Hello,

We build small assembly and test machines, and need an electric linear slider: a powered table that runs along a fixed body and carries our grippers and fixtures. Today we build each axis ourselves, which takes too many hours. We expect to use 10,000 a year.

The stroke is 100 mm, at up to 500 mm/s and 3 m/s². It carries 11 kg lying level and 2.5 kg standing upright, and must hold that load when the power fails. Overhanging tools put static moments of 52 N m in roll or 27 N m in pitch or yaw on the table. It must push with 150 N for short moments, also against its own end of travel. It should return to a taught point within 0.1 mm.

The space is 290 mm along the travel, 130 mm across and 55 mm high, cables not counted. Mass should stay below 2.4 kg. Fitters lean on whatever sticks out, so reckon with 200 N from a hand on the motor's housing. Dust and small metal chips fall on the unit, and they must not reach its running parts.

Our machine plates have four M4 threads on 48 x 120 mm and two 3 mm dowels on the centre line, 100 mm apart. Tools bolt on with four M5 on 38 x 45 mm, and locate on two 3 mm dowels 38 mm apart. Our controller gives 24 V DC for a 36 W servo motor, 4.8 A at the peak, and our harness ends in plugs close to the unit. If the motor gets a plastic cover, it must be UL 94 V-0.

We aim to pay about 400 euros each, without the controller. The maker is a general automation-components firm with machining, grinding, sheet metal, welding, heat treatment and assembly, and has regular suppliers of castings, forgings, sintered parts, profiles, plastic and rubber mouldings, springs and finishes.

Regards,
Purchasing and machine design

**Design reasoning**

**What the axis has to push**

About 0.3 kg of table moves with the load. Level, 11.3 kg x 3 m/s² = 34 N; the motor's rotor and drag bring it to about 43 N. Upright, 2.8 kg x (9.8 + 3) = 36 N, or about 44 N in all. At 3 m/s² the table needs 42 mm to reach 500 mm/s and 42 mm to stop, so full speed fits in the stroke.

A 36 W motor gives 0.14 N m at 2,500 rpm. The drive must turn that into at least 44 N at 500 mm/s.

**Layout: 290 mm decides it**

| Choice | Alternative | Why it loses |
|---|---|---|
| Ball screw, 12 mm lead | Toothed belt on a 60 mm per turn pulley | 0.14 x 2π / 0.060 = 15 N; needs a gearbox |
| | Sliding screw, 12 mm lead, about 60% efficient | 44 N, no margin; wears |
| | Ball screw, 20 mm lead | 35 N at 80% |
| | Ball screw, 6 mm lead | 5,000 rpm |
| Motor folded beside the body | Motor in line | 10 + 210 + 19.5 + 100 = 339.5 mm before any coupling |
| One wide rail, 24 mm | One 12 mm wide rail | 52 N m / 6 mm = 8.7 kN on its screws, against 4.3 kN |
| Steel band over the slot | Bellows | chips lie in the folds, and the stacks take length |

With 12 mm lead and 80% efficiency, the rated thrust is 36 W x 0.8 / 0.5 m/s = 58 N. At 0.36 N m peak it is 150 N.

**Carrying 52 N m on a low table**

The bought guide is a 24 x 8 mm rail with one long block, 40 x 59 mm. Its static limits are 111 N m in roll, 73 in pitch and 61 in yaw. Roll leaves 111 / 52 = 2.1. The block sits 14 mm off the table's middle, so a 108 N load 250 mm out can act at 264 mm: 28.5 N m, which leaves 2.6 in pitch and 2.1 in yaw, each alone. Setting off at 3 m/s² with 11 kg 480 mm out adds 15.8 N m of yaw to the roll: 52 / 111 + 15.8 / 61 = 0.73, which leaves 1.4.

That offset makes room for the ball nut behind the block. With the nut above the block, the screw's axis would be at least 19 + 11.5 = 30.5 mm above the base; here it is at 25.5 mm.

Nine M4 screws at 20 mm pitch hold the rail. The worst one takes an estimated 1.6 kN, against 2.5 kN of preload. Between table and block, roll puts 52 / (2 x 0.0307) = 850 N on each of two M3 screws.

The table's weak section is the bridge under the band, 4.1 mm thick and 40 mm long where it meets the neck. A roll couple at the M5 rows gives 1,370 N x 10.5 mm / 112 mm³ = 130 MPa, about half the yield of 6061-T6.

**Keeping the screw straight without costly fits**

Two 6 x 19 x 6 mm angular contact bearings, preloaded to 25 N, take thrust both ways at the drive end. An acetal bush guides the free end. The rear housing has 0.15 mm of float each way on its dowels. It is tightened with the table at that end, so the ball nut sets the bearings in line. This allows ordinary boring, and a class C7 screw is good enough for returning to taught points; both serve the price.

**Belt stage and brake**

Two 30-tooth pulleys and a 6 mm belt join the shafts 1:1, 54 mm apart. Slots let the motor tighten the belt to 20 N. Peak pull is 0.36 / 0.00955 = 38 N, so the slack side is then almost unloaded.

The motor has a spring-applied brake of 0.15 N m: 0.15 x 2π / 0.012 gives over 78 N at the table, against 27 N upright. If the belt breaks, nothing holds an upright load; your machine must catch it. Its 800-count encoder resolves 12 / 800 = 0.015 mm.

**Closing a slot that the table runs through**

A stainless band 25 x 0.1 mm lies on two magnet strips over the 19 mm slot. It climbs over an acetal arch in the table and passes under a round lip at each end. The tightest bend, 60 mm radius, gives 193,000 x 0.1 / 120 = 160 MPa. The band clears the plate above it by 0.9 mm.

**End stops**

Lugs 20 mm long on both housings meet the table's foot, 106 mm of travel apart. The nut runs between the rear pair. Homing uses a stop, so there are no limit switches.

**Pieces at 10,000 a year**

The volume pays for dies and moulds, and the price rules out milling the large pieces from solid.

| Piece | Material | Process and what it asks |
|---|---|---|
| Body, table | aluminium 6061-T6 | extruded, sawn, milled; stock on the precise faces |
| Blanking plate, brake cover | aluminium 6063-T6 | extruded, sawn, milled |
| Front and rear housing, return plate | aluminium A380 | die cast with draft; joints and bores machined |
| Band guide, band holders, slide bearing | acetal | injection moulded; smooth sliding faces |
| Motor cover | PC-ABS V0 | injection moulded; two slides for the snaps |
| Lead bush | NBR | transfer moulded |
| Seal band | stainless 301 | cut from slit strip |
| Band stoppers | stainless 304 | blanked |
| Cover plate, pulley flanges | aluminium 5052-H32 | blanked |
| Pulleys | aluminium 6061-T6 | turned from toothed bar |
| Bearing stopper | aluminium 6061-T6 | turned, drilled |

Guide, ball screw, bearings, motor with brake and encoder, belt, magnets, dowels and screws are bought.

**Three leads, none moving**

Motor and encoder leads, 5 mm each, run in a channel on the motor cover and turn outward through a slit rubber bush. The 3.5 mm brake lead leaves by a slot in the metal tube. The leads are pressed in sideways, so no plug passes a hole. The front housing has an M4 earth point.

**Assembly and service**

1. Fit magnets, dowels and rail to the body, the rail pressed against one flank.
2. Screw block and nut to the table, and run this carriage on from the drive end.
3. Lay in guide, band and blanking plate from above; screw on the holders.
4. Fit the front housing, then the rear housing with its bearings. Align it, tighten its screws to 2 N m, then the lock nut, and check the drag over the stroke.
5. Fit pulley, return plate, motor and belt; tension the belt and close the covers.
6. Clamp the band's rear end, run one stroke, clamp its front end.

The band and holders come off from outside.

**Check against the brief**

| Target | Verdict |
|---|---|
| 100 mm stroke | met; 3 mm spare at each end |
| 500 mm/s, 3 m/s², 11 kg level, 2.5 kg upright | met; 44 N needed, 58 N rated |
| Hold without power | met; 78 N against 27 N |
| 52 or 27 N m | guide met, 2.1 or more at rest; table and screws to be tested |
| 150 N push, also at the stops | stops met, about 3 MPa on the two lugs' ends; push and belt to be tested. With the usual 90% for a ball screw and 95% for a belt, 0.36 x 2π / 0.012 x 0.9 x 0.95 = 161 N, less at most 9 N of drag, leaves 152 N; at the 80% reckoned above only 142 N would be left, a miss; a 28-tooth motor pulley, with the motor and its slots 1 mm further out, would then give 152 N, but the motor must reach 2,680 rpm for 500 mm/s |
| 0.1 mm return | to be tested |
| 290 x 130 x 55 mm | met; 263 x 115 x 48 mm over screw heads and cable channel |
| 2.4 kg | met; about 2.1 kg |
| 200 N hand | to be tested; at the metal tube's end it puts 94 N on each upper M2.5, at the plastic cover's end 254 N; the cover's lips have to be worked out first |
| Dust and chips | to be tested |
| Plate and tool patterns | met; M4 on 48 x 120 mm, dowels 100 mm apart; M5 on 38 x 45 mm, dowels 38 mm apart; your dowels may stand out 3 mm at most |
| 24 V, 36 W, 4.8 A, plugs close by | motor met; open whether your controller also gives 24 V, 0.21 A for the brake and 5 V, 0.1 A for the encoder, and which plugs you use |
| V-0 motor cover | met only with a grade that is V-0 at 1 mm, as thin as the lips; still to be chosen |
| 400 euros | not costed; extrusions, castings and the C7 screw serve it |

Limits and open points:

- There are no bumpers. The stops bear peak thrust, not a crash at full speed; the controller's ramps and soft limits must prevent that. When power fails at speed, only the brake can: its stopping distance has to be worked out, and bumpers added if it is too long.
- The rear housing is held in place by friction and must be realigned whenever it has been loosened. A 200 N hand on the cable channel, 85 mm out, asks at most about 230 N of friction per screw; 2.5 kN of preload gives about 375 N at a friction of 0.15.
- The table's ends are unguarded, so the machine must keep fingers away. It needs a fixed guard round the travel, or a guard door whose switch works the controller's stop input; either makes the tools slower to reach. This need is still missed: the guard's size, openings and distance from the travel depend on your tools and on how the work goes in and out, and have to be worked out on your machine's drawing. For a door, so does the time that the table takes to stop.
- Tool screws may enter 8.5 mm at most; longer ones can touch the body.

The model that follows shows no guard. I hold back its release until the price and the other open points are settled, until a slider has pushed 150 N on the bench, and until the guard has its place in your machine.

design.py (build123d, millimetres) builds the pieces and their assembly, and ends with product, the parts list, where each made piece names the folder of its shop programs. Part 1 of 2:

FILE: design.py
"""Electric ball screw slider, size 25: stroke 100, lead 12, folded 24 V servo motor with brake.

x runs across the body, y along it with y = 0 at its drive end, z up from its base. The table stands at the drive end.
"""
import math

from build123d import *


# ---- Threads and holes
PITCH = {2.5: 0.45, 3: 0.5, 4: 0.7, 5: 0.8, 18: 1}
CLEAR = {2.5: 2.9, 3: 3.4, 4: 4.5}
DRILL_ANGLE = 140
PIN_D = 3  # dowels and locating holes
PIN_DEPTH = 3
PIN_SLOT = 4
BREAK = 0.3  # chamfer of the mounting holes and the table's locating holes, half that of the band stopper's pocket
DOWEL_L = 8
DOWEL_DEPTH = (4.5, 5.5)  # reamed, drilled
DOWEL_HOLES = (2.98, 3.02)  # pressed, free

# ---- Axis
STROKE = 100
OVERTRAVEL = 3
TRAVEL = STROKE + 2 * OVERTRAVEL
TABLE_END = 52  # table's middle to the body's end, at either stop
LEAD = 12
AXIS_Z = 25.5  # ball screw

# ---- Body
BODY_L = TRAVEL + 2 * TABLE_END
BODY_W = 58
BODY_H = 38.5
RIDGE_W = 38
SHOULDER_H = 24
FLANK_Z = (4.5, 19)
FLANK_DEPTH = 1.5
FLANK_SLOPE = 1
RECESS_W = 26
SLOT_W = 19
ROOM_W = 34.6
ROOM_Z = (7, 35)
BAY_W = 41.2  # the room's lower part, in which the guide block runs
BAY_Z = 20
PORT_X = 23
PORT_Z = (6, 18)
PORT_THREAD = 11
PORT_GAP = 2.2  # the upper screw ports are open to the bay
BODY_DOWELS = [(s * 24, sum(PORT_Z) / 2) for s in (-1, 1)]  # in each end: they set the front housing to the rail's seat, and keep the rear one upright while it is aligned
MOUNT_X = 24
MOUNT_Y = (-35, -155)
BASE_PIN_Y = (-45, -145)  # hole and slot underneath
PORTS = [(s * PORT_X, z) for s in (-1, 1) for z in PORT_Z]
MOUNTS = [(s * MOUNT_X, y) for s in (-1, 1) for y in MOUNT_Y]

# ---- Guide: wide miniature rail, size 12, with one long block
RAIL_Z = 5
RAIL = (24, 180, 8)
RAIL_MID = -115
RAIL_PLAY = 0.2  # beside the rail, which lies against its seat's -x flank
RAIL_STOCK = 0.4  # in the seat, as extruded
RAIL_PITCH = 20
RAIL_HOLES = 9
RAIL_SINK = (8, 4.5)
BLOCK = (40, 59, 14)
BLOCK_Y = -14  # from the table's middle: the ball nut lies behind the block, not above it
BLOCK_STEEL = 46.3
BLOCK_GAP = 3
BLOCK_HOLES = 28  # square, with a dowel hole in the middle of each side row
BLOCK_THREAD = 3.5  # as sold; the screws take 3 of it, in hardened steel
RAIL_Y = [RAIL_MID + (k - (RAIL_HOLES - 1) / 2) * RAIL_PITCH for k in range(RAIL_HOLES)]
BLOCK_SCREWS = [(s * BLOCK_HOLES / 2, BLOCK_Y + t * BLOCK_HOLES / 2) for s in (-1, 1) for t in (-1, 1)]
BLOCK_DOWELS = [(s * BLOCK_HOLES / 2, BLOCK_Y) for s in (-1, 1)]

# ---- Table
TABLE_L = 64
TABLE_W = 50
TABLE_Z = (39.5, 48)
TABLE_EDGE = 1.5
TABLE_HOLES = (38, 45)
TABLE_SINK = 5.4
TABLE_STOCK = 0.2  # on the face, as extruded
NECK_W = 17
FOOT_W = 33.4
FOOT_Z = (14.5, 34.4)
SEAT_Z = RAIL_Z + BLOCK[2]
BOSS_Y = BLOCK_Y + BLOCK[1] / 2 + 1  # behind the block the foot reaches down round the ball nut's thread
CHANNEL_W = 29  # for the band
CHANNEL_Z = 42.8
STEP = (12, 40.6, 2)  # length, floor and corner radius of the step in each end of the channel
LEDGE_W = 31.2  # the blanking plate's opening in the face
LEDGE_Z = 44.8
PASSAGE_D = 16  # round the ball screw
NICHE_D = 25  # in the foot's flanks, for the heads of the guide block's screws
NICHE_X = 10.9
NICHE_Z = (26, 35)
KEY_D = 3  # the key reaches these screws from the channel
PLATE_W = 30.9
PLATE_T = 1.1
PLATE_LEG = 2
PLATE_PLAY = 0.1  # under the face and at each holder
TAB = (1.5, 45.9)  # length and top of the plate's four tabs, which the holders keep down
TABLE_SCREWS = [(s * TABLE_HOLES[0] / 2, t * TABLE_HOLES[1] / 2) for s in (-1, 1) for t in (-1, 1)]

# ---- Ball screw and nut
SCREW_D = 10
JOURNAL_D = 6
SHAFT_D = 5  # pulley seats of screw and motor
SHAFT_FLAT = 2  # from the axis
SHAFT_END_Y = 38.5
LOCK_PITCH = 0.75  # fine, so that the nut passes over the pulley's seat
LOCK_END_Y = 23
NUT_D = 23  # screw-in nut with 2 mm balls and end deflectors
NUT_L = 26  # without its nose
NUT_FLATS = (21, 5)  # for the spanner
NUT_SEAT = 8  # depth of its pilot bore
NUT_THREAD = 18  # M18 x 1
NUT_NOSE = 7
NUT_TAP = (9, 11)  # thread and core hole beyond the seat

# ---- Band, holders and stoppers
BAND_W = 25
BAND_T = 0.1
BAND_Z = 38
BAND_LIFT = 7.8  # at the guide's crown
BAND_R = (60, 120)  # under the holders' lips, 160 MPa, and over the guide
BAND_ANGLE = 13
BAND_CREST = 0.2  # between the arch's two halves
GUIDE = (28.2, 56)  # the arched shoe under the band
GUIDE_Z = (41.6, 44.6)  # its feet, and the top of the cheeks that keep the band's edges off the table
GUIDE_TRACK = BAND_W + 0.8
MAGNET = (3, 1)
HOLDER_L = 19
HOLDER_TIP_W = 47
HOLDER_SWEEP = 1.5
NOSE_STEP = 0.5  # the nose stands so far before the wings
NOSE_R = 0.4
HOLDER_WALL = 2
SCOOP_W = (25, 28)
SCOOP_START = 4
SCOOP_DEPTH = 3.3
HOLDER_ROOM = 28.8
HOLDER_SCREWS = [(s * TABLE_HOLES[0] / 2, sum(TABLE_Z) / 2) for s in (-1, 1)]
HOLDER_SINK = 4.7
HOLDER_THREAD = (4.7, 5.5)  # thread and core hole
PEGS = [(s * 22.8, sum(TABLE_Z) / 2) for s in (-1, 1)]
PEG = (1.85, 2)
PEG_HOLE = (2, 2.5)
LIP_R = 1.5
LIP_Y = HOLDER_L - LIP_R - 0.1
LIP_Z = BAND_Z + BAND_T + 0.3
MOULD_DRAFT = 0.6
STOPPER_L = (35, 44)
STOPPER_W = 7
STOPPER_T = 1
STOPPER_R = 2
STOPPER_X = 14.25
STOPPER_Y = 5  # from each end of the body
STOPPER_THREAD = (5.7, 7.2)  # thread and core hole
STOPPER_BOSS = 8

# ---- Housings
HOUSING_Z = 0.5
CAST_DRAFT = 1.2
CORE_DRAFT = 3
CAST_STOCK = 0.3
CAST_R = 0.55  # in the corners of cored pockets
LUG_X = (12.3, 17.4)  # end stops
LUG_Z = (19.7, 26.7)  # the guide block passes under them
LUG_L = TABLE_END - TABLE_L / 2  # they meet the table's foot
LUGS_W = ROOM_W - 0.6  # clear of the body's walls
FRONT_L = 10
FRONT_WALL = 2.5
FRONT_SCREWS = [(-PORT_X, PORT_Z[1]), (PORT_X, PORT_Z[0])]
FRONT_SINK = (7.6, 3)
EARTH = (-PORT_X, PORT_Z[0])
BUSH = (10, 6)  # seat and length of the slide bearing
BUSH_FLANGE = (13, 1)
BUSH_PLAY = 0.6  # to the screw's shoulder, which keeps it in its seat
BUSH_KEY = (0, 4.5)  # a bar below the axis, between the lugs
BUSH_SEAT = 7
TRACK_Y = BUSH_FLANGE[1] + BUSH_PLAY - BODY_L
REAR_L = 19.5
REAR_H = 47
REAR_R = 3
REAR_SLOPE = 6.5
REAR_POCKET = (46, 9.5, 3)
REAR_RIM_Z = REAR_H - 2 * BREAK  # where the pocket's chamfer begins
REAR_WALL = 2
REAR_FLOOR = 5
REAR_SINK = (7.5, 4.5)  # diameter, and the wall under the head
REAR_FLOAT = 0.15  # each way on the body's dowels, so that the ball nut can set the bearings in line with itself
BEARING = (6, 19, 6)  # 726 A
BEARING_Y = 2
BEARING_RELIEF = 15.5
RETAINER_D = 31  # bearing stopper
RETAINER_T = 2.8
RETAINER_NOSE = 0.8
RETAINER_GAP = 0.3  # under its rim, so that the nose clamps the rings at their least width
RETAINER_PCD = 25
RETAINER_Y = BEARING_Y + 2 * BEARING[2] + RETAINER_NOSE - RETAINER_GAP
RETAINER_HOLES = [(RETAINER_PCD / 2 * math.cos(a), RETAINER_PCD / 2 * math.sin(a)) for a in map(math.radians, range(45, 360, 90))]
M3_THREAD = (7, 8.5)  # thread and core hole in the castings

# ---- Belt stage
TEETH = 30
BELT_PITCH = 2
BELT_TEETH = 84
BELT_W = 6
CENTRES = (BELT_TEETH - TEETH) * BELT_PITCH / 2
MOTOR_Z = 24
BELT_TILT = math.degrees(math.asin((AXIS_Z - MOTOR_Z) / CENTRES))
MOTOR_X = -CENTRES * math.cos(math.radians(BELT_TILT))
PULLEY_D = TEETH * BELT_PITCH / math.pi - 0.51
PULLEY_DEPTH = 0.76
PULLEY_GAP = (1.3, 1.1, 0.75)  # at the tip, half way down and at the root
PULLEY_HUB = (15, 5.2)
PULLEY_FACE = 6.8
PULLEY_L = 13
PULLEY_Y = 26
PULLEY_SET = 2.2  # set screws, from the hub's end
FLANGE = (21.5, 0.6)
FLANGE_PLAY = 0.05
STAKE = (0.35, 0.4)  # the lips rolled over the flanges
CASE_L = 21
CASE_H = 46
CASE_STEP = 4
CASE_WALL = 2.6
CASE_FLOOR = (4, 7.5)  # behind the body, behind the motor
CASE_OPENING = 23
CASE_SCREWS = [(s * x, z) for s in (-1, 1) for x, z in ((22.5, AXIS_Z), (13, 7.5))]
DOWELS = [(0, 5.5), (-16, 42)]
CASE_X = (MOTOR_X - CASE_H / 2, BODY_W / 2)
LID_T = 1  # cover plate
LID_INSET = 1
LID_SCREWS = [(x, MOTOR_Z + s * z) for x, z in ((CASE_X[0] + 5, 8), (CASE_X[1] - 5, 18)) for s in (-1, 1)]
TENSION = (-0.5, 1)  # the motor's travel in its slots

# ---- Motor with brake and encoder: 42 frame, pilot 22, M3 on a 31 square
MOTOR_Y = REAR_L + CASE_STEP
MOTOR_FRAME = 42
MOTOR_CORNERS = 50
MOTOR_D = 38
MOTOR_PILOT = (22, 2)
MOTOR_SQUARE = 31
MOTOR_JOINTS = (-8, -33, -76, -84, -100)  # ends of flange, brake, stator, rear shield and encoder
MOTOR_BEARING = (5, 16, 5)  # 625
BRAKE_PLATE = 2.4  # fixed plate, disc and armature, each
BRAKE_SPRING = (12, 14, 10)  # inside, outside, fitted length
ROTOR_D = 19
MOTOR_HOLES = [(s * MOTOR_SQUARE / 2, t * MOTOR_SQUARE / 2) for s in (-1, 1) for t in (-1, 1)]

# ---- Motor covers and leads
COVER_W = 46
COVER_R = 3.5
TUBE_L = 40
TUBE_WALL = 1.4
TUBE_SCREWS = [(s * 19.5, t * 19.5) for s in (-1, 1) for t in (-1, 1)]
TUBE_THREAD = (7, 8.5)  # thread and core hole
TUBE_SINK = (5, 6)  # diameter, and the heads' seat in the return plate
CATCH_Y = (3, 6)  # the tongues' grooves, from the tube's end
CATCH_PLAY = 0.25  # behind the barbs
CATCH_DEPTH = 0.6
CATCH_CUTTER = 16
SOCKET = (7.5, 2.5)  # depth and corner radius of the tube's mouth, which takes the motor cover's lips
SOCKET_LEAD = 0.4
SPIGOT_L = 7  # these lips, longer than the tongues so that they enter first
SPIGOT_PLAY = 0.1
CAP_L = 68.5
CAP_WALL = 2.7
CAP_DRAFT = 0.7  # inside
CAP_CORNER = 1.8  # inside
CAP_EDGE = 2.5
SLIT = (1, 12)
SLIT_PITCH = 19
DUCT_OUT = 8
DUCT_W = (28, 21)  # at the wall, outside
DUCT_END = (65.5, 61.5)  # at the wall, outside
DUCT_WALL = 2
DUCT_SEAT = (1.5, 8)  # wall and length at the lead bush
NOTCH = (29, 10)  # the channel ends short of the cover's mouth, so that the leads can turn out
LEAD_D = 5
LEAD_X = -25.7  # from the motor's axis
LEAD_GRIP = 4.4  # the bush's holes, which squeeze the leads
LEAD_SLIT = 1.2  # the leads are pressed in from the side, so no plug has to pass a hole
LEAD_Z = 3.3
LEAD_R = 15.5
LEAD_DROOP = 12  # of the lower lead, which parts the plugs
LEAD_OUT = 27  # from the channel to the plugs
BRAKE_LEAD_D = 3.5
BRAKE_LEAD_OUT = (-110, 6.5)
BRAKE_LEAD_GRIP = 3
BRAKE_SLOT = 6.5  # in the tube, open at its mouth
BUSH_RIM = (9.5, 1.2)  # the bush's flanges on both sides of that slot
BUSH_FLAP = 3
BUSH_RIB = (7, 2.5)  # height and thickness, on either side of the leads
PLUG_PITCH = 3
PLUG_L = (6.5, 14)  # contacts, over all
PLUG_H = 7.4
CAP_Y = MOTOR_Y - TUBE_L

LOW = (Align.CENTER, Align.CENTER, Align.MIN)


def tan(degrees):
    return math.tan(math.radians(degrees))


def at_y(y):
    """The plane across the body at y; its sketch axes are x and z, its normal is -y."""
    return Plane.XZ.offset(-y)


def outline(corners):
    """A polygon of corners (u, v) or (u, v, radius)."""
    with BuildSketch() as shape:
        with BuildLine():
            Polyline([c[:2] for c in corners], close=True)
        make_face()
        for u, v, radius in (c for c in corners if len(c) == 3):
            fillet(shape.vertices().sort_by_distance((u, v, 0))[0], radius)
    face = shape.face()
    return face if face.normal_at().Z > 0 else -face


def both_sides(half):
    return [*half, *((-c[0], *c[1:]) for c in reversed(half))]


def window(u0, u1, v0, v1, radius=0):
    return outline([(u, v, radius) if radius else (u, v) for u, v in ((u0, v0), (u1, v0), (u1, v1), (u0, v1))])


def sharp(sketch):
    """The corners of a sketch where its edges don't run on smoothly."""
    found = []
    for corner in sketch.vertices():
        ways = [e.tangent_at(t) for e in sketch.edges() for t in (0, 1) if (e.position_at(t) - Vector(corner)).length < 1e-5]
        if len(ways) == 2 and abs(ways[0].dot(ways[1])) < 0.999:
            found.append(corner)
    return found


def drilled(mouths, way, d, depth, thread=None):
    """Blind drilled holes with their points; thread: (diameter, depth) of what is tapped or reamed in them."""
    wide, deep = thread or (d, depth / 2)
    steps = [(wide / 2, 0), (wide / 2, deep), (d / 2, deep)] if wide > d else [(d / 2, 0)]
    with BuildPart() as hole:
        with BuildSketch(Plane.XZ):
            add(outline([(0, 0), *steps, (d / 2, depth), (0, depth + d / 2 / tan(DRILL_ANGLE / 2))]))
        revolve(axis=Axis.Z)
    return [Plane(mouth, z_dir=way) * hole.part for mouth in mouths]


def tapped(mouths, way, size, depths):
    return drilled(mouths, way, size - PITCH[size], depths[1], (size, depths[0]))


def reamed(mouths, way, d):
    """Blind dowel holes."""
    return drilled(mouths, way, PIN_D - 0.2, DOWEL_DEPTH[1], (d, DOWEL_DEPTH[0]))


def turned(profile):
    """A solid round z from corners (radius, z)."""
    with BuildPart() as piece:
        with BuildSketch(Plane.XZ):
            add(outline(profile))
        revolve(axis=Axis.Z)
    return piece.part


def ring(inner, outer, low, high):
    return turned([(inner / 2, low), (outer / 2, low), (outer / 2, high), (inner / 2, high)])


# ---------------------------------------------------------------- body and table
def body_section():
    side, ridge, room, bay, seat = BODY_W / 2, RIDGE_W / 2, ROOM_W / 2, BAY_W / 2, RAIL[0] / 2 - RAIL_STOCK
    step = BAND_Z - MAGNET[1]
    half = [(side, 0, 0.5), (side, FLANK_Z[0], 0.4), (side - FLANK_DEPTH, FLANK_Z[0] + FLANK_SLOPE, 0.4), (side - FLANK_DEPTH, FLANK_Z[1] - FLANK_SLOPE / 2, 0.4),
            (side, FLANK_Z[1], 0.4), (side, SHOULDER_H, 1.5), (ridge, SHOULDER_H, 0.5), (ridge, BODY_H, 2.5), (RECESS_W / 2, BODY_H, 0.4), (RECESS_W / 2, step, 0.2),
            (SLOT_W / 2, step, 0.4), (SLOT_W / 2, ROOM_Z[1], 0.4), (room, ROOM_Z[1], 0.5), (room, BAY_Z, 0.5), (bay, BAY_Z, 0.4), (bay, ROOM_Z[0], 1.4),
            (seat, ROOM_Z[0], 0.4), (seat, RAIL_Z + RAIL_STOCK, 0.4)]
    with BuildSketch() as section:
        add(outline(both_sides(half)))
        with Locations(*PORTS):
            Circle((4 - PITCH[4]) / 2, mode=Mode.SUBTRACT)
        with Locations((0, PORT_Z[1])):
            Rectangle(2 * PORT_X, PORT_GAP, mode=Mode.SUBTRACT)
    return section.sketch


def make_body():
    with BuildPart() as body:
        with BuildSketch(at_y(0)):
            add(body_section())
        extrude(amount=BODY_L)
        with Locations((RAIL_PLAY / 2, -BODY_L / 2, RAIL_Z)):  # the rail's seat
            Box(RAIL[0] + RAIL_PLAY, BODY_L, ROOM_Z[0], align=LOW, mode=Mode.SUBTRACT)
        with Locations(*[(0, y, 0) for y in RAIL_Y]):  # M4
            Cylinder(4 / 2, RAIL_Z, align=LOW, mode=Mode.SUBTRACT)
        with Locations(*MOUNTS):  # for M4 screws into the machine
            Cylinder(CLEAR[4] / 2, SHOULDER_H, align=LOW, mode=Mode.SUBTRACT)
        with Locations(*[(x, y, SHOULDER_H - BREAK) for x, y in MOUNTS]):
            Cone(CLEAR[4] / 2, CLEAR[4] / 2 + BREAK, BREAK, align=LOW, mode=Mode.SUBTRACT)
        for y in (0, PORT_THREAD - BODY_L):  # M4 in both ends of the screw ports
            with BuildSketch(at_y(y)):
                with Locations(*PORTS):
                    Circle(4 / 2)
            extrude(amount=PORT_THREAD, mode=Mode.SUBTRACT)
        for y, way in ((0, -1), (-BODY_L, 1)):
            add(reamed([(x, y, z) for x, z in BODY_DOWELS], (0, way, 0), DOWEL_HOLES[0]), mode=Mode.SUBTRACT)
        with BuildSketch():  # 3 H9 for the machine's dowels
            with Locations((0, BASE_PIN_Y[0])):
                Circle(PIN_D / 2)
            with Locations((0, BASE_PIN_Y[1])):
                SlotOverall(PIN_SLOT, PIN_D, rotation=90)
        extrude(amount=PIN_DEPTH, mode=Mode.SUBTRACT)
    return body.part


def table_section():
    side, neck, foot, channel = TABLE_W / 2, NECK_W / 2, FOOT_W / 2, CHANNEL_W / 2
    top = TABLE_Z[1] + TABLE_STOCK
    half = [(foot, FOOT_Z[0], 0.4), (foot, FOOT_Z[1], 1), (neck, FOOT_Z[1], 1), (neck, BODY_H + 0.2, 0.8), (channel, TABLE_Z[0], 3), (side, TABLE_Z[0], 0.5), (side, top, TABLE_EDGE + TABLE_STOCK),
            (channel, top), (channel, CHANNEL_Z, 0.4)]
    with BuildSketch() as section:
        add(outline(both_sides(half)))
        with Locations((0, AXIS_Z)):
            Circle(PASSAGE_D / 2, mode=Mode.SUBTRACT)
    return section.sketch


def make_table():
    end, top = TABLE_L / 2, TABLE_Z[1]
    with BuildPart() as table:
        with BuildSketch(at_y(end)):
            add(table_section())
        extrude(amount=TABLE_L)
        split(bisect_by=Plane.XY.offset(top), keep=Keep.BOTTOM)
        with BuildSketch(Plane.YZ):  # the guide block's seat, and the nut's boss behind it
            add([window(-end, BOSS_Y, 0, SEAT_Z), window(end - NUT_SEAT, end, 0, SEAT_Z)])
        extrude(amount=FOOT_W, both=True, mode=Mode.SUBTRACT)
        with Locations((0, 0, LEDGE_Z)):  # the blanking plate's opening
            Box(LEDGE_W, TABLE_L, top - LEDGE_Z, align=LOW, mode=Mode.SUBTRACT)
        for y in (end, STEP[0] - end):  # the band climbs through these steps
            with BuildSketch(at_y(y)):
                add(window(-CHANNEL_W / 2, CHANNEL_W / 2, STEP[1], top, STEP[2]))
            extrude(amount=STEP[0], mode=Mode.SUBTRACT)
        with Locations(*[(x, y, TABLE_Z[0]) for x, y in TABLE_SCREWS]):  # M5 for the work
            Cylinder(5 / 2, top - TABLE_Z[0], align=LOW, mode=Mode.SUBTRACT)
        with Locations(*[(x, y, top - TABLE_SINK / 2) for x, y in TABLE_SCREWS]):
            Cone(0, TABLE_SINK / 2, TABLE_SINK / 2, align=LOW, mode=Mode.SUBTRACT)
        with BuildSketch(Plane.XY.offset(top)):  # 3 H9 for the work's dowels
            with Locations((-TABLE_HOLES[0] / 2, 0)):
                Circle(PIN_D / 2)
            with Locations((TABLE_HOLES[0] / 2, 0)):
                SlotOverall(PIN_SLOT, PIN_D)
        extrude(amount=-PIN_DEPTH, mode=Mode.SUBTRACT)
        chamfer(table.edges(Select.LAST).group_by(Axis.Z)[-1], BREAK)
        with Locations(*[(math.copysign(NICHE_X + NICHE_D / 2, x), y, NICHE_Z[0]) for x, y in BLOCK_SCREWS]):
            Cylinder(NICHE_D / 2, NICHE_Z[1] - NICHE_Z[0], align=LOW, mode=Mode.SUBTRACT)
        for d, z in ((CLEAR[3], (SEAT_Z, NICHE_Z[0])), (KEY_D, (NICHE_Z[1], top))):  # the guide block's screws, and the key's way to them
            with Locations(*[(x, y, z[0]) for x, y in BLOCK_SCREWS]):
                Cylinder(d / 2, z[1] - z[0], align=LOW, mode=Mode.SUBTRACT)
        add(reamed([(x, y, SEAT_Z) for x, y in BLOCK_DOWELS], (0, 0, 1), DOWEL_HOLES[0]), mode=Mode.SUBTRACT)
        for d, depth in ((NUT_D, 0), (NUT_THREAD, NUT_TAP[0]), (NUT_THREAD - PITCH[NUT_THREAD], NUT_TAP[1])):  # the ball nut's bore and thread
            with BuildSketch(at_y(end)):
                with Locations((0, AXIS_Z)):
                    Circle(d / 2)
            extrude(amount=NUT_SEAT + depth, mode=Mode.SUBTRACT)
        with Locations(at_y(end).location * Pos(0, AXIS_Z)):
            Cone(NUT_D / 2 + 0.3, NUT_D / 2, 0.3, align=LOW, mode=Mode.SUBTRACT)
        for s in (-1, 1):  # the holders' screws and pegs
            add(tapped([(x, s * end, z) for x, z in HOLDER_SCREWS], (0, -s, 0), 2.5, HOLDER_THREAD), mode=Mode.SUBTRACT)
            add(drilled([(x, s * end, z) for x, z in PEGS], (0, -s, 0), *PEG_HOLE), mode=Mode.SUBTRACT)
    return table.part


def plate_section():
    side, top = PLATE_W / 2, TABLE_Z[1] - PLATE_PLAY
    return outline(both_sides([(side - PLATE_LEG, top - PLATE_T, 0.4), (side - PLATE_LEG, LEDGE_Z), (side, LEDGE_Z), (side, top)]))


def make_blanking_plate():
    """Dropped in over the laid band. It lies just under the table's face, so that the work doesn't rest on it."""
    end = TABLE_L / 2
    with BuildPart() as plate:
        with BuildSketch(at_y(0)):
            add(plate_section())
        extrude(amount=end + TAB[0], both=True)
        with BuildSketch(Plane.YZ):  # leaves the tabs
            add([window(*sorted((s * (end - PLATE_PLAY), s * TABLE_L)), TAB[1], TABLE_Z[1]) for s in (-1, 1)])
        extrude(amount=PLATE_W, both=True, mode=Mode.SUBTRACT)
    return plate.part


# ---------------------------------------------------------------- band
def make_band_guide():
    """Lies in the table's channel, its feet in the two steps. Its arch is the one that the band takes by itself between the holders' lips."""
    end, plateau, crown = GUIDE[1] / 2, TABLE_L / 2 - STEP[0] + 0.15, BAND_Z + BAND_LIFT
    underside = [(plateau, CHANNEL_Z), (plateau, GUIDE_Z[0]), (end, GUIDE_Z[0])]
    with BuildPart() as guide:
        with BuildSketch(Plane.YZ):
            add(outline(both_sides([*underside, (end, TABLE_Z[1])])))
            with Locations((0, crown - BAND_R[1])):
                Circle(BAND_R[1], mode=Mode.INTERSECT)
        extrude(amount=GUIDE_TRACK / 2, both=True)
        fillet([e for e in guide.edges().filter_by(Axis.X) if abs(e.center().Y) > end - 0.1 and e.center().Z > GUIDE_Z[0] + 0.1], 0.4)
        for x in (GUIDE_TRACK / 2, -GUIDE[0] / 2):  # the cheeks
            with BuildSketch(Plane.YZ.offset(x)):
                add(outline(both_sides([*underside, (end, GUIDE_Z[1], 1)])))
            extrude(amount=(GUIDE[0] - GUIDE_TRACK) / 2)
    return guide.part


def scoop_plane(drop=0):
    return Plane((0, SCOOP_START, TABLE_Z[1] - drop), x_dir=(1, 0, 0), z_dir=(0, SCOOP_DEPTH, HOLDER_L - SCOOP_START))


def holder_room():
    """The holder's pocket for the band and the blanking plate's tabs, open below and toward the table."""
    half, tabs = HOLDER_ROOM / 2, LEDGE_W / 2 + 0.2
    with BuildPart() as room:
        with BuildSketch(Plane.XY.offset(TABLE_Z[0])):
            add(outline(both_sides([(tabs, -1), (tabs, TAB[0] + 0.5, 0.5), (half, TAB[0] + 0.5, 0.5), (half, LIP_Y - LIP_R, 1)])))
        extrude(amount=TABLE_Z[1] - TABLE_Z[0] - HOLDER_WALL, taper=MOULD_DRAFT)
        split(bisect_by=scoop_plane(HOLDER_WALL), keep=Keep.BOTTOM)
    return room.part


def holder_sinks(length):
    """The two bores down which the holder's screws go; they also core out its wings."""
    with BuildPart() as sinks:
        with Locations(*[Location((x, HOLDER_WALL, z), (-90, 0, 0)) for x, z in HOLDER_SCREWS]):
            Cone(HOLDER_SINK / 2, HOLDER_SINK / 2 + length * tan(MOULD_DRAFT), length, align=LOW)
    return sinks.part


def make_band_holder():
    """y = 0 is the table's end. It goes on over the laid band, which its round lip keeps down on the magnets."""
    flare = (TABLE_W - HOLDER_TIP_W) / 2 / (HOLDER_L - HOLDER_SWEEP)
    plan = both_sides([(TABLE_W / 2 + 3 * flare, -3), (HOLDER_TIP_W / 2, HOLDER_L - HOLDER_SWEEP, 2), (SCOOP_W[1] / 2, HOLDER_L - NOSE_STEP)])
    along = scoop_plane()
    lean = (SCOOP_W[1] - SCOOP_W[0]) / 2 / SCOOP_DEPTH
    with BuildPart() as holder:
        with BuildSketch(Plane.XY.offset(TABLE_Z[0])):
            add(outline(plan))
        extrude(amount=TABLE_Z[1] - TABLE_Z[0], taper=MOULD_DRAFT)
        fillet([e for e in holder.edges().group_by(Axis.Z)[-1] if e.center().Y > 0], TABLE_EDGE)
        split(bisect_by=at_y(0), keep=Keep.BOTTOM)
        with BuildSketch(Plane.XY.offset(TABLE_Z[0])):  # the nose
            add(window(-SCOOP_W[1] / 2, SCOOP_W[1] / 2, LIP_Y - LIP_R, HOLDER_L))
        extrude(amount=TABLE_Z[1] - TABLE_Z[0] - TABLE_EDGE, taper=MOULD_DRAFT)
        with BuildSketch(Plane(along.origin - along.y_dir, x_dir=(1, 0, 0), z_dir=-along.y_dir)):  # the scoop
            add(outline(both_sides([(SCOOP_W[0] / 2, 0, 1.5), (SCOOP_W[0] / 2 + 5 * lean, 5)])))
        extrude(amount=-HOLDER_L, mode=Mode.SUBTRACT)
        fillet(holder.edges().sort_by_distance((0, HOLDER_L, TABLE_Z[1] - SCOOP_DEPTH))[0], NOSE_R)
        add([holder_room(), holder_sinks(HOLDER_L)], mode=Mode.SUBTRACT)
        with BuildSketch(Plane.YZ):  # the lip
            with Locations((LIP_Y, LIP_Z + LIP_R)):
                Circle(LIP_R)
            add(window(0, HOLDER_L, BAND_Z, TABLE_Z[0]), mode=Mode.INTERSECT)
        extrude(amount=BAND_W / 2, both=True)
        with BuildSketch(at_y(0)):
            with Locations(*HOLDER_SCREWS):
                Circle(CLEAR[2.5] / 2)
        extrude(amount=-HOLDER_WALL, mode=Mode.SUBTRACT)
        with BuildSketch(at_y(0)):
            with Locations(*PEGS):
                Circle(PEG[0] / 2)
        extrude(amount=PEG[1])
        chamfer(holder.edges().group_by(Axis.Y)[0], 0.3)
    return holder.part


def band_runs():
    """Lengths of the band's five straights, from its rear end: on the body, up, crest, down, on the body."""
    turn, radii = math.radians(BAND_ANGLE), sum(BAND_R) + BAND_T
    slope = (BAND_LIFT - radii * (1 - math.cos(turn))) / math.sin(turn)
    beyond = STOPPER_Y + STOPPER_W / 2 - radii * math.sin(turn) - slope * math.cos(turn) - BAND_CREST / 2
    return [TABLE_END + beyond, slope, BAND_CREST, slope, BODY_L - TABLE_END + beyond]


def make_seal_band():
    """From its rear end toward -y. Flat when free; the guide and the holders bend it over the table wherever that stands."""
    middle, length = -TABLE_END - STOPPER_Y - STOPPER_W / 2, BODY_L + 2 * STOPPER_Y + STOPPER_W
    half_turn = tan(BAND_ANGLE / 2)
    crown = BAND_CREST / 2 + BAND_R[1] * half_turn
    foot = crown + BAND_LIFT / tan(BAND_ANGLE)

    def side(t):
        """The band's face that lies t above its underside."""
        corners = [(foot + t * half_turn, t, BAND_R[0] + BAND_T - t), (crown + t * half_turn, BAND_LIFT + t, BAND_R[1] + t)]
        return [(0, t), *((middle + y, *rest) for y, *rest in both_sides(corners)), (-length, t)]

    with BuildPart() as band:
        with BuildSketch(Plane.YZ):
            add(outline(side(0) + side(BAND_T)[::-1]))
        extrude(amount=BAND_W / 2, both=True)
    return band.part


def band_stopper(length):
    with BuildPart() as stopper:
        with BuildSketch():
            RectangleRounded(length, STOPPER_W, STOPPER_R)
            with GridLocations(2 * STOPPER_X, 1, 2, 1):
                Circle(3.1 / 2, mode=Mode.SUBTRACT)
        extrude(amount=STOPPER_T)
    return stopper.part


def make_front_band_stopper():
    return band_stopper(STOPPER_L[0])


def make_rear_band_stopper():
    return band_stopper(STOPPER_L[1])


# ---------------------------------------------------------------- housings
def stop_lugs(way):
    """Two lugs that stand from y = 0 into the body."""
    with BuildPart() as lugs:
        with BuildSketch(at_y(0)):
            add([window(*sorted(s * x for x in LUG_X), *LUG_Z, 1.5) for s in (-1, 1)])
        for face in list(lugs.pending_faces):
            extrude(face if way < 0 else -face, amount=LUG_L, taper=CAST_DRAFT + 0.3)
    return lugs.part


def cored(sketch, y, depth, draft):
    """Pockets from y toward -y, drafted, with rounded floors."""
    with BuildPart() as pockets:
        with BuildSketch(at_y(y)):
            add(sketch)
        extrude(amount=depth, taper=draft)
        fillet(pockets.edges().group_by(Axis.Y)[0], CAST_R)
    return pockets.part


def lug_cut(way):
    """What the cutter takes off the lugs' outer faces."""
    with BuildPart() as cut:
        with BuildSketch(at_y(0)):
            add([window(*sorted((s * LUGS_W / 2, s * BODY_W)), 0, BODY_H) for s in (-1, 1)])
        extrude(amount=-way * LUG_L)
    return cut.part


def front_outline(inset=0):
    side, ridge = BODY_W / 2 - inset, RIDGE_W / 2 - inset
    corners = [(side, HOUSING_Z + inset, 2), (side, SHOULDER_H - inset, 2), (ridge, SHOULDER_H - inset, 1), (ridge, BAND_Z + 2 * CAST_STOCK - inset, 2)]
    return outline(both_sides([c[:2] for c in corners] if inset else corners))


def front_blank():
    """The front housing as cast, without its cored holes; y = 0 is its joint with the body."""
    with BuildSketch() as cells:
        add(front_outline(FRONT_WALL))
        with Locations((0, AXIS_Z)):  # the slide bearing's boss and its rib
            Circle(BUSH[0] / 2 + FRONT_WALL, mode=Mode.SUBTRACT)
            Rectangle(2, 2 * BODY_H, mode=Mode.SUBTRACT)
        add(window(-BODY_W, -PORT_X + 4.5, 0, SHOULDER_H), mode=Mode.SUBTRACT)  # bosses of the screws and dowels
        add(window(PORT_X - 4.5, BODY_W, -PORT_Z[0], BODY_DOWELS[1][1] + 3.5, 4), mode=Mode.SUBTRACT)
        for s in (-1, 1):  # roots of the lugs, bosses of the band stopper's screws
            add(window(*sorted((s * (LUG_X[0] - 0.2), s * (PORT_X - 4.5))), LUG_Z[0] - 0.2, LUG_Z[1] + 0.2), mode=Mode.SUBTRACT)
            add(window(*sorted((s * (STOPPER_X - 3), s * RIDGE_W / 2)), BAND_Z - STOPPER_BOSS - 0.5, BODY_H), mode=Mode.SUBTRACT)
        fillet(sharp(cells.sketch), 1)
    with BuildPart() as blank:
        with BuildSketch(at_y(0)):
            add(front_outline())
        extrude(amount=FRONT_L, taper=CAST_DRAFT)
        fillet(blank.edges().group_by(Axis.Y)[0], 1.3)
        add(cored(cells.sketch, 0, FRONT_L - FRONT_WALL, CORE_DRAFT), mode=Mode.SUBTRACT)
        add(stop_lugs(1))
    return blank.part


def make_front_housing():
    with BuildPart() as housing:
        add(front_blank())
        add(lug_cut(1), mode=Mode.SUBTRACT)
        split(bisect_by=Plane.XY.offset(BAND_Z), keep=Keep.BOTTOM)
        with BuildSketch(at_y(0)):
            with Locations((0, AXIS_Z)):
                Circle(BUSH[0] / 2)
        extrude(amount=BUSH_SEAT, mode=Mode.SUBTRACT)
        with Locations(at_y(-FRONT_L)):
            with Locations(*FRONT_SCREWS):
                CounterBoreHole(CLEAR[4] / 2, FRONT_SINK[0] / 2, FRONT_SINK[1], FRONT_L)
            with Locations(EARTH):  # M4 for the frame's earth lead
                Hole(4 / 2, FRONT_L)
        add(reamed([(x, 0, z) for x, z in BODY_DOWELS], (0, -1, 0), DOWEL_HOLES[1]), mode=Mode.SUBTRACT)
        add(tapped([(s * STOPPER_X, -STOPPER_Y, BAND_Z) for s in (-1, 1)], (0, 0, -1), 3, STOPPER_THREAD), mode=Mode.SUBTRACT)
    return housing.part


def make_slide_bearing():
    """A slip fit, so that its bore keeps its size; the bar keeps it from turning."""
    bore, seat, flange = JOURNAL_D / 2 + 0.1, BUSH[0] / 2 - 0.06, BUSH_FLANGE[0] / 2
    with BuildPart() as bush:
        with BuildSketch():
            add(window(0.3 - LUG_X[0], LUG_X[0] - 0.3, *BUSH_KEY, 0.5))
            Circle(seat, mode=Mode.SUBTRACT)
        extrude(amount=BUSH_FLANGE[1])
        add(turned([(bore, -BUSH[1]), (seat - 0.4, -BUSH[1]), (seat, 0.6 - BUSH[1]), (seat, 0), (flange, 0), (flange, BUSH_FLANGE[1]), (bore + 0.4, BUSH_FLANGE[1]), (bore, BUSH_FLANGE[1] - 0.4)]))
    return bush.part


def rear_outline(inset=0):
    return window(inset - BODY_W / 2, BODY_W / 2 - inset, HOUSING_Z + inset, REAR_H - inset, 0 if inset else REAR_R)


def rear_plan(inset, boss):
    """The room in the rear housing, round the bosses for the return plate."""
    with BuildSketch() as room:
        add(rear_outline(inset))
        for x, z in CASE_SCREWS + DOWELS:
            with Locations(Location((x, z), 90 - math.copysign(90, x) if z == AXIS_Z else math.copysign(90, z - AXIS_Z))):  # each boss runs out to its wall
                with Locations((boss, 0)):
                    SlotCenterToCenter(2 * boss, 2 * boss, mode=Mode.SUBTRACT)
    return room.sketch


def rear_blank():
    """The rear housing as cast, without its cored holes and the band stopper's pocket; y = 0 is its joint with the body."""
    shelf = REAR_L - RETAINER_Y
    with BuildSketch() as room:
        add(rear_plan(REAR_WALL, 3.2))
        fillet(sharp(room.sketch), 1)
    with BuildSketch() as cells:
        add(rear_plan(REAR_WALL + 0.4, 3.6))
        add(window(-BODY_W, BODY_W, BAND_Z - REAR_WALL, BODY_W), mode=Mode.SUBTRACT)
        add(window(-STOPPER_X - 3, STOPPER_X + 3, BAND_Z - STOPPER_BOSS, BODY_W), mode=Mode.SUBTRACT)
        with Locations((0, AXIS_Z)):  # the bearings' boss, its rib, and the bosses of the bearing stopper's screws
            Circle(BEARING[1] / 2 + 3, mode=Mode.SUBTRACT)
            Rectangle(2.4, 2 * REAR_H, mode=Mode.SUBTRACT)
            with Locations(*RETAINER_HOLES):
                Circle(3.2, mode=Mode.SUBTRACT)
        fillet(sharp(cells.sketch), 1.1)
    with BuildPart() as blank:
        with BuildSketch(at_y(REAR_L)):
            add(rear_outline())
        extrude(amount=REAR_L, taper=CAST_DRAFT)
        with BuildSketch(Plane.YZ):
            add(outline([(0, BAND_Z), (2 * REAR_SLOPE, 2 * REAR_H - BAND_Z), (0, 2 * REAR_H - BAND_Z)]))
        extrude(amount=BODY_W, both=True, mode=Mode.SUBTRACT)
        fillet([e for e in blank.edges().filter_by(Axis.X) if abs(e.center().Z - BAND_Z) < 0.01], 3)
        fillet([e for e in blank.edges() if e.bounding_box().max.Y < REAR_SLOPE + 0.1 and not (abs(e.center().X) < 1 and 1 < e.center().Z < REAR_H - 1)], 1.8)
        with BuildSketch(at_y(REAR_L)):
            add(room.sketch)
        extrude(amount=shelf, taper=CORE_DRAFT + 1.5, mode=Mode.SUBTRACT)
        add(cored(cells.sketch, RETAINER_Y, RETAINER_Y - REAR_FLOOR, CORE_DRAFT), mode=Mode.SUBTRACT)
        add(stop_lugs(-1))
    return blank.part


def make_rear_housing():
    with BuildPart() as housing:
        add(rear_blank())
        add(lug_cut(-1), mode=Mode.SUBTRACT)
        with BuildSketch(Plane.XY.offset(BAND_Z)):  # the band stopper's pocket
            RectangleRounded(REAR_POCKET[0], 2 * REAR_POCKET[1], REAR_POCKET[2])
        extrude(amount=REAR_H - BAND_Z, mode=Mode.SUBTRACT)
        with BuildSketch(Plane.XY.offset(REAR_RIM_Z)):
            RectangleRounded(REAR_POCKET[0], 2 * REAR_POCKET[1], REAR_POCKET[2])
        extrude(amount=2 * BREAK, taper=-45, mode=Mode.SUBTRACT)
        with Locations(at_y(RETAINER_Y).location * Rot(0, 180, 0) * Pos(0, AXIS_Z)):
            CounterBoreHole(BEARING_RELIEF / 2, BEARING[1] / 2, RETAINER_Y - BEARING_Y, RETAINER_Y)
            CounterSinkHole(BEARING[1] / 2 - 1, BEARING[1] / 2 + 0.3, 2, 90)
        for d, y in ((CLEAR[4], 0), (REAR_SINK[0], REAR_SINK[1])):
            with BuildSketch(at_y(y)):
                with Locations(*PORTS):
                    Circle(d / 2)
            extrude(amount=-REAR_L, mode=Mode.SUBTRACT)
        add(tapped([(x, RETAINER_Y, AXIS_Z + z) for x, z in RETAINER_HOLES], (0, -1, 0), 3, M3_THREAD), mode=Mode.SUBTRACT)
        add(tapped([(x, REAR_L, z) for x, z in CASE_SCREWS], (0, -1, 0), 3, M3_THREAD), mode=Mode.SUBTRACT)
        add(reamed([(x, REAR_L, z) for x, z in DOWELS], (0, -1, 0), DOWEL_HOLES[0]), mode=Mode.SUBTRACT)
        with BuildSketch(at_y(0)):  # clear of the body's dowels
            with Locations(*BODY_DOWELS):
                Circle(PIN_D / 2 + REAR_FLOAT)
        extrude(amount=-REAR_FLOOR, mode=Mode.SUBTRACT)
        add(tapped([(s * STOPPER_X, STOPPER_Y, BAND_Z) for s in (-1, 1)], (0, 0, -1), 3, STOPPER_THREAD), mode=Mode.SUBTRACT)
    return housing.part


def make_bearing_stopper():
    bore, nose, rim = BEARING_RELIEF / 2, BEARING[1] / 2 - 0.05, RETAINER_D / 2
    with BuildPart() as stopper:
        add(turned([(bore, -RETAINER_NOSE), (nose - 0.3, -RETAINER_NOSE), (nose, 0.3 - RETAINER_NOSE), (nose, 0), (rim, 0), (rim, RETAINER_T), (bore, RETAINER_T)]))
        with Locations(*RETAINER_HOLES):
            Hole(CLEAR[3] / 2)
    return stopper.part


# ---------------------------------------------------------------- belt stage
def case_outline(inset):
    return window(CASE_X[0] + inset, CASE_X[1] - inset, MOTOR_Z - CASE_H / 2 + inset, MOTOR_Z + CASE_H / 2 - inset, REAR_R - inset if inset < 2 else 0)


def case_blank():
    """The return plate as cast, without its cored holes; y = 0 is its joint with the rear housing."""
    ledge = CASE_L - LID_T
    with BuildSketch() as room:
        add(case_outline(CASE_WALL - 0.3))
        for x, z in LID_SCREWS:  # bosses of the cover plate's screws
            with Locations((x + math.copysign(3, x), z + (x > 0) * math.copysign(3, z - MOTOR_Z))):
                RectangleRounded(12, 12 if x > 0 else 6, 2.9, mode=Mode.SUBTRACT)
        fillet(sharp(room.sketch), 1.4)
    with BuildPart() as pocket:
        add(cored(room.sketch, ledge, ledge - CASE_FLOOR[0], CORE_DRAFT - 0.5))
        with BuildSketch():  # the floor behind the motor
            step = -BODY_W / 2 + CASE_WALL
            add(outline([(2 * CASE_X[0], 0), (step + 0.7, 0), (step, CASE_FLOOR[1], 1), (2 * CASE_X[0], CASE_FLOOR[1])]))
        extrude(amount=2 * CASE_H, mode=Mode.SUBTRACT)
    with BuildPart() as blank:
        with BuildSketch(at_y(CASE_L)):
            add(case_outline(-CASE_L * tan(CAST_DRAFT)))
        extrude(amount=CASE_L, taper=CAST_DRAFT)
        with BuildSketch():
            add(outline([(2 * CASE_X[0], 0), (-BODY_W / 2 + 0.3, 0), (-BODY_W / 2, CASE_STEP), (2 * CASE_X[0], CASE_STEP)]))
        extrude(amount=2 * CASE_H, mode=Mode.SUBTRACT)
        with BuildSketch(at_y(CASE_L)):  # the cover plate's rebate
            add(case_outline(LID_INSET - 0.25))
        extrude(amount=LID_T, taper=5, mode=Mode.SUBTRACT)
        add(pocket.part, mode=Mode.SUBTRACT)
        with BuildSketch(at_y(CASE_FLOOR[0])):  # the screw's pulley passes here
            with Locations((0, AXIS_Z)):
                Circle(CASE_OPENING / 2 + 0.3)
        extrude(amount=CASE_FLOOR[0], taper=4.5, mode=Mode.SUBTRACT)
    return blank.part


def make_return_plate():
    with BuildPart() as case:
        add(case_blank())
        with BuildSketch(at_y(0)):
            with Locations(*CASE_SCREWS):
                Circle(CLEAR[3] / 2)
            with Locations(*DOWELS):
                Circle(DOWEL_HOLES[1] / 2)
            with Locations((MOTOR_X + sum(TENSION) / 2, MOTOR_Z)):  # slots, to tighten the belt
                SlotCenterToCenter(TENSION[1] - TENSION[0], MOTOR_PILOT[0] + 0.1)
                with Locations(*MOTOR_HOLES):
                    SlotCenterToCenter(TENSION[1] - TENSION[0], CLEAR[3])
            with Locations(*[(MOTOR_X + x, MOTOR_Z + z) for x, z in TUBE_SCREWS]):
                Circle(CLEAR[2.5] / 2)
        extrude(amount=-CASE_FLOOR[1], mode=Mode.SUBTRACT)
        with BuildSketch(at_y(TUBE_SINK[1])):
            with Locations(*[(MOTOR_X + x, MOTOR_Z + z) for x, z in TUBE_SCREWS]):
                Circle(TUBE_SINK[0] / 2)
        extrude(amount=-CASE_L, mode=Mode.SUBTRACT)
        add(tapped([(x, CASE_L - LID_T, z) for x, z in LID_SCREWS], (0, -1, 0), 3, M3_THREAD), mode=Mode.SUBTRACT)
    return case.part


def make_cover_plate():
    with BuildPart() as plate:
        with BuildSketch():
            add(case_outline(LID_INSET))
            with Locations(*LID_SCREWS):
                Circle(CLEAR[3] / 2, mode=Mode.SUBTRACT)
        extrude(amount=LID_T)
    return plate.part


def pulley_section(stock=0):
    """The toothed bar, for a round-tooth belt of 2 mm pitch."""
    tip = PULLEY_D / 2
    flank = [(math.sqrt((tip - k * PULLEY_DEPTH / 2) ** 2 - (w / 2) ** 2), w / 2) for k, w in enumerate(PULLEY_GAP)]
    other = [(r, -w) for r, w in flank]
    with BuildSketch() as gap:
        with BuildLine():
            ThreePointArc(*flank)
            Line(flank[2], other[2])
            ThreePointArc(*other)
            Polyline(other[0], (tip + 1, other[0][1]), (tip + 1, flank[0][1]), flank[0])
        make_face()
    with BuildSketch() as section:
        Circle(tip + stock)
        with PolarLocations(0, TEETH):
            add(gap.sketch, mode=Mode.SUBTRACT)
    return section.sketch


def pulley_blank(face):
    rim, hub, bore = PULLEY_D / 2 + 1, PULLEY_HUB[0] / 2, SHAFT_D / 2
    low, high = PULLEY_HUB[1], PULLEY_HUB[1] + face
    seat = [(hub, high), (hub, PULLEY_L)] if face == PULLEY_FACE else []
    with BuildPart() as pulley:
        extrude(pulley_section(), amount=PULLEY_L)
        add(turned([(bore + 0.3, 0), (hub - 0.3, 0), (hub, 0.3), (hub, low), (rim, low), (rim, high), *seat, (bore, PULLEY_L), (bore, 0.3)]), mode=Mode.INTERSECT)
        for turn in (0, -90):  # M3 for the set screws
            with Locations(Pos(0, 0, PULLEY_SET) * Rot(0, 0, turn) * Rot(0, 90, 0)):
                Cylinder(3 / 2, hub + 1, align=LOW, mode=Mode.SUBTRACT)
    return pulley.part


def make_screw_pulley():
    """Without flanges: the belt slides on and off here."""
    return pulley_blank(PULLEY_L - PULLEY_HUB[1])


def make_motor_pulley():
    """With both flanges staked on: each lip is the metal of the groove beside it."""
    seat, wide, high = PULLEY_HUB[0], 2 * STAKE[0], STAKE[1]
    inner = PULLEY_HUB[1] - FLANGE[1] - high
    with BuildPart() as pulley:
        add(pulley_blank(PULLEY_FACE))
        add([ring(seat, seat + wide, z, z + high) for z in (inner, PULLEY_L - high)])
        add([ring(seat - wide, seat, inner - high, inner), ring(seat - 2 * wide, seat - wide, PULLEY_L - high, PULLEY_L)], mode=Mode.SUBTRACT)
    return pulley.part


def make_pulley_flange():
    with BuildPart() as flange:
        with BuildSketch():
            Circle(FLANGE[0] / 2)
            Circle((PULLEY_HUB[0] + FLANGE_PLAY) / 2, mode=Mode.SUBTRACT)
        extrude(amount=FLANGE[1])
    return flange.part


# ---------------------------------------------------------------- motor covers
def tube_section():
    with BuildSketch() as room:
        Rectangle(COVER_W - 2 * TUBE_WALL, COVER_W - 2 * TUBE_WALL)
        Circle(MOTOR_CORNERS / 2 + 0.5, mode=Mode.INTERSECT)
        fillet(room.vertices(), 1)
    with BuildSketch() as section:
        RectangleRounded(COVER_W, COVER_W, COVER_R)
        add(room.sketch, mode=Mode.SUBTRACT)
    return section.sketch


def lead_slot(width, origin):
    """From beyond the tube's mouth to the brake's lead, in y and z; y counts from origin."""
    start, end = CAP_Y - width - origin, BRAKE_LEAD_OUT[1] - origin
    with BuildSketch() as slot:
        with Locations(((start + end) / 2, 0)):
            SlotCenterToCenter(end - start, width)
    return slot.sketch


def make_brake_cover():
    """Round the motor's axis; y = 0 lies on the return plate."""
    with BuildPart() as tube:
        with BuildSketch(at_y(0)):
            add(tube_section())
        extrude(amount=TUBE_L)
        with BuildSketch(at_y(-TUBE_L)):  # the socket for the motor cover's lips
            RectangleRounded(COVER_W - 2 * TUBE_WALL, COVER_W - 2 * TUBE_WALL, SOCKET[1])
        extrude(amount=-SOCKET[0], mode=Mode.SUBTRACT)
        chamfer(tube.faces().sort_by(Axis.Y)[0].inner_wires()[0].edges(), SOCKET_LEAD)
        with BuildSketch(at_y(CATCH_Y[1] - TUBE_L)):  # grooves for the motor cover's tongues
            with GridLocations(1, COVER_W - 2 * (TUBE_WALL - CATCH_DEPTH) - CATCH_CUTTER, 1, 2):
                SlotCenterToCenter(SLIT_PITCH - SLIT[0], CATCH_CUTTER)
        extrude(amount=CATCH_Y[1] - CATCH_Y[0], mode=Mode.SUBTRACT)
        add(tapped([(x, 0, z) for x, z in TUBE_SCREWS], (0, -1, 0), 2.5, TUBE_THREAD), mode=Mode.SUBTRACT)
        with BuildSketch(Plane.YZ):  # the brake's lead enters this slot as the tube is pushed over the motor
            add(lead_slot(BRAKE_SLOT, MOTOR_Y))
        extrude(amount=-COVER_W, mode=Mode.SUBTRACT)
    return tube.part


def duct_section(inset, inner):
    """The cable channel on the cover's -x side, as far in as x = inner."""
    wall, root, crest = -COVER_W / 2, DUCT_W[0] / 2 - inset, DUCT_W[1] / 2 - inset
    lean = (DUCT_W[0] - DUCT_W[1]) / 2 / DUCT_OUT
    half = [(inner, root + lean), (wall + 1, root + lean), (wall - DUCT_OUT + inset, crest + inset * lean, max(2.8 - inset, 1))]
    return outline([*half, *((c[0], -c[1], *c[2:]) for c in reversed(half))])

def cap_form(wall, duct_wall):
    """The motor cover's outside, or with walls its room; y = 0 is its mouth."""
    with BuildPart() as duct:
        with BuildSketch(at_y(0)):
            add(duct_section(duct_wall, -MOTOR_D / 2 + 3))
        extrude(amount=CAP_L, taper=MOULD_DRAFT)
        split(bisect_by=Plane((-COVER_W / 2, duct_wall * 1.1 - DUCT_END[0], 0), z_dir=(DUCT_END[0] - DUCT_END[1], DUCT_OUT, 0)), keep=Keep.TOP)
        split(bisect_by=at_y(wall + 1 - CAP_L), keep=Keep.BOTTOM)
        if not wall:
            nose = duct.faces().filter_by(lambda f: f.normal_at().Y < -0.5 and f.normal_at().X < -0.2)[0]
            fillet([e for e in nose.edges() if e.center().X < -COVER_W / 2], 1.5)
    with BuildPart() as form:
        with BuildSketch(at_y(0)):
            RectangleRounded(COVER_W - 2 * wall, COVER_W - 2 * wall, CAP_CORNER if wall else COVER_R)
        extrude(amount=CAP_L - wall, taper=CAP_DRAFT if wall else MOULD_DRAFT)
        fillet(form.edges().group_by(Axis.Y)[0], 0.8 if wall else CAP_EDGE)
        add(duct.part)
    return form.part


def cap_room():
    with BuildPart() as room:
        add(cap_form(CAP_WALL, DUCT_WALL))
        with BuildSketch(at_y(0)):  # the notch, which the lead bush closes
            add(window(-COVER_W, -MOTOR_D / 2, -NOTCH[0] / 2, NOTCH[0] / 2))
        extrude(amount=NOTCH[1], taper=MOULD_DRAFT)
        with BuildSketch(at_y(-NOTCH[1])):  # the lead bush's seat
            add(duct_section(DUCT_SEAT[0], -MOTOR_D / 2))
        extrude(amount=DUCT_SEAT[1], taper=MOULD_DRAFT)
    return room.part


def cap_lips():
    """Stiff lips round all four corners: they locate the cover in the tube and take a hand's push, so that the tongues only have to keep it on."""
    inside, outside = COVER_W - 2 * CAP_WALL, COVER_W - 2 * (TUBE_WALL + SPIGOT_PLAY)
    with BuildPart() as lips:
        with BuildSketch(at_y(0)):
            RectangleRounded(outside, outside, SOCKET[1] + SPIGOT_PLAY)
        extrude(amount=-SPIGOT_L, taper=MOULD_DRAFT)
        chamfer(lips.edges().group_by(Axis.Y)[-1], SOCKET_LEAD)
        with BuildSketch(at_y(0)):
            RectangleRounded(inside, inside, CAP_CORNER)
            Rectangle(SLIT_PITCH + SLIT[0], COVER_W)
            add(window(-COVER_W, 0, -NOTCH[0] / 2, NOTCH[0] / 2))
        extrude(amount=-SPIGOT_L, taper=-MOULD_DRAFT, mode=Mode.SUBTRACT)
    return lips.part


def make_motor_cover():
    inside, outside = COVER_W / 2 - CAP_WALL, COVER_W / 2 - TUBE_WALL - SPIGOT_PLAY
    barb, hook, length = outside + CATCH_DEPTH, CATCH_Y[0] + CATCH_PLAY, CATCH_Y[1]
    tongue = [(0, inside), (length, inside + 0.07), (length, inside + 0.6), (hook + 0.4, barb), (hook, barb), (hook, outside), (0, outside)]
    with BuildPart() as cover:
        add(cap_form(0, 0))
        add(cap_room(), mode=Mode.SUBTRACT)
        with Locations(*[(s * SLIT_PITCH / 2, -SLIT[1] / 2, 0) for s in (-1, 1)]):
            Box(*SLIT, COVER_W, mode=Mode.SUBTRACT)
        with BuildSketch(Plane.YZ):  # two snap tongues
            add([outline([(y, s * z) for y, z in tongue]) for s in (-1, 1)])
        extrude(amount=(SLIT_PITCH - SLIT[0]) / 2, both=True)
        add(cap_lips())
    return cover.part


def bush_holes():
    """The slit holes for the motor's and the encoder's lead."""
    with BuildSketch() as holes:
        with Locations(*[(LEAD_X, s * LEAD_Z) for s in (-1, 1)]):
            Circle(LEAD_GRIP / 2)
            Rectangle(DUCT_OUT, LEAD_SLIT, align=(Align.MAX, Align.CENTER))
    return holes.sketch


def make_lead_bush():
    """y = 0 is the tube's mouth. Its block grips two leads in the channel, its ribbed flap lies trapped between channel and tube,
    and its grooved tail rides in the tube's slot and grips the brake's lead."""
    wall, brake = -COVER_W / 2, BRAKE_LEAD_OUT[1] - CAP_Y
    with BuildPart() as bush:
        for x, thick, width in ((wall - BUSH_RIM[1], BUSH_RIM[1], BUSH_RIM[0]), (wall, TUBE_WALL, BRAKE_SLOT), (wall + TUBE_WALL, BUSH_RIM[1], BUSH_RIM[0])):  # the tail
            with BuildSketch(Plane.YZ.offset(x)):
                add(lead_slot(width, CAP_Y))
                add(window(-COVER_W, 0, -width, width), mode=Mode.SUBTRACT)
                with Locations((brake, 0)):
                    Circle(BRAKE_LEAD_GRIP / 2, mode=Mode.SUBTRACT)
                    Rectangle(width, LEAD_SLIT, align=(Align.MIN, Align.CENTER), mode=Mode.SUBTRACT)
            extrude(amount=thick)
        with BuildSketch(at_y(0)):  # the flap and its ribs
            add(window(wall, wall + BUSH_FLAP, -NOTCH[0] / 2, NOTCH[0] / 2))
            with Locations(*[(wall - BUSH_RIB[0] / 2, s * (LEAD_Z + LEAD_D)) for s in (-1, 1)]):
                Rectangle(*BUSH_RIB)
        extrude(amount=NOTCH[1])
        with BuildSketch(at_y(-NOTCH[1])):  # the block
            add(duct_section(DUCT_SEAT[0] - 0.1, -MOTOR_D / 2))
            add(bush_holes(), mode=Mode.SUBTRACT)
        extrude(amount=DUCT_SEAT[1])
    return bush.part


# ---------------------------------------------------------------- bought: guide, screw, belt
def rail_section(play):
    w, h = RAIL[0] / 2 + play, RAIL[2]
    return outline(both_sides([(w, 0), (w, 0.5 * h - play), (w - 0.8, 0.62 * h), (w - 0.8, 0.7 * h), (w, 0.82 * h + play), (w, h - 0.3 + play), (w - 0.3, h + play)]))


def make_rail():
    with BuildPart() as rail:
        with BuildSketch(at_y(0)):
            add(rail_section(0))
        extrude(amount=RAIL[1] / 2, both=True)
        with Locations((0, 0, RAIL[2])):
            with GridLocations(1, RAIL_PITCH, 1, RAIL_HOLES):
                CounterBoreHole(CLEAR[4] / 2, RAIL_SINK[0] / 2, RAIL_SINK[1])
    return rail.part


def make_guide_block():
    with BuildPart() as block:
        with Locations((0, 0, BLOCK_GAP)):
            Box(BLOCK[0], BLOCK_STEEL, BLOCK[2] - BLOCK_GAP, align=LOW)
            Box(BLOCK[0] - 0.8, BLOCK[1], BLOCK[2] - BLOCK_GAP - 0.5, align=LOW)  # end caps that turn the balls
        with BuildSketch(at_y(0)):
            add(rail_section(0.03))
        extrude(amount=BLOCK[1], both=True, mode=Mode.SUBTRACT)
        with Locations(*[(x, y - BLOCK_Y, BLOCK[2] - BLOCK_THREAD) for x, y in BLOCK_SCREWS]):
            Cylinder(3 / 2, BLOCK_THREAD, align=LOW, mode=Mode.SUBTRACT)
        with Locations(*[(x, 0, BLOCK[2] - DOWEL_DEPTH[0]) for x, _ in BLOCK_DOWELS]):
            Cylinder(DOWEL_HOLES[1] / 2, DOWEL_DEPTH[0], align=LOW, mode=Mode.SUBTRACT)
    return block.part


def shaft_flats(z):
    """Two flats under a pulley's set screws, the pulley's hub beginning at z."""
    with BuildPart() as flats:
        with Locations((0, 0, z + PULLEY_SET - 2)):
            with PolarLocations(SHAFT_FLAT + 0.5, 2, -90, 180):
                Box(1, SHAFT_D, 4, align=LOW)
    return flats.part


def make_ball_screw():
    """Along z, which is the body's y."""
    ball, journal, shaft = SCREW_D / 2, JOURNAL_D / 2, SHAFT_D / 2
    far, lock = TRACK_Y, LOCK_END_Y
    tail = -BODY_L - BUSH[1]
    with BuildPart() as screw:  # the ball track is left plain
        add(turned([(0, tail), (journal - 0.5, tail), (journal, tail + 0.5), (journal, far), (ball - 0.5, far), (ball, far + 0.5), (ball, BEARING_Y - 0.5), (ball - 0.5, BEARING_Y), (journal, BEARING_Y),
                    (journal, lock - 0.5), (shaft, lock), (shaft, SHAFT_END_Y - 0.4), (shaft - 0.4, SHAFT_END_Y), (0, SHAFT_END_Y)]))
        add(shaft_flats(PULLEY_Y), mode=Mode.SUBTRACT)
    return screw.part
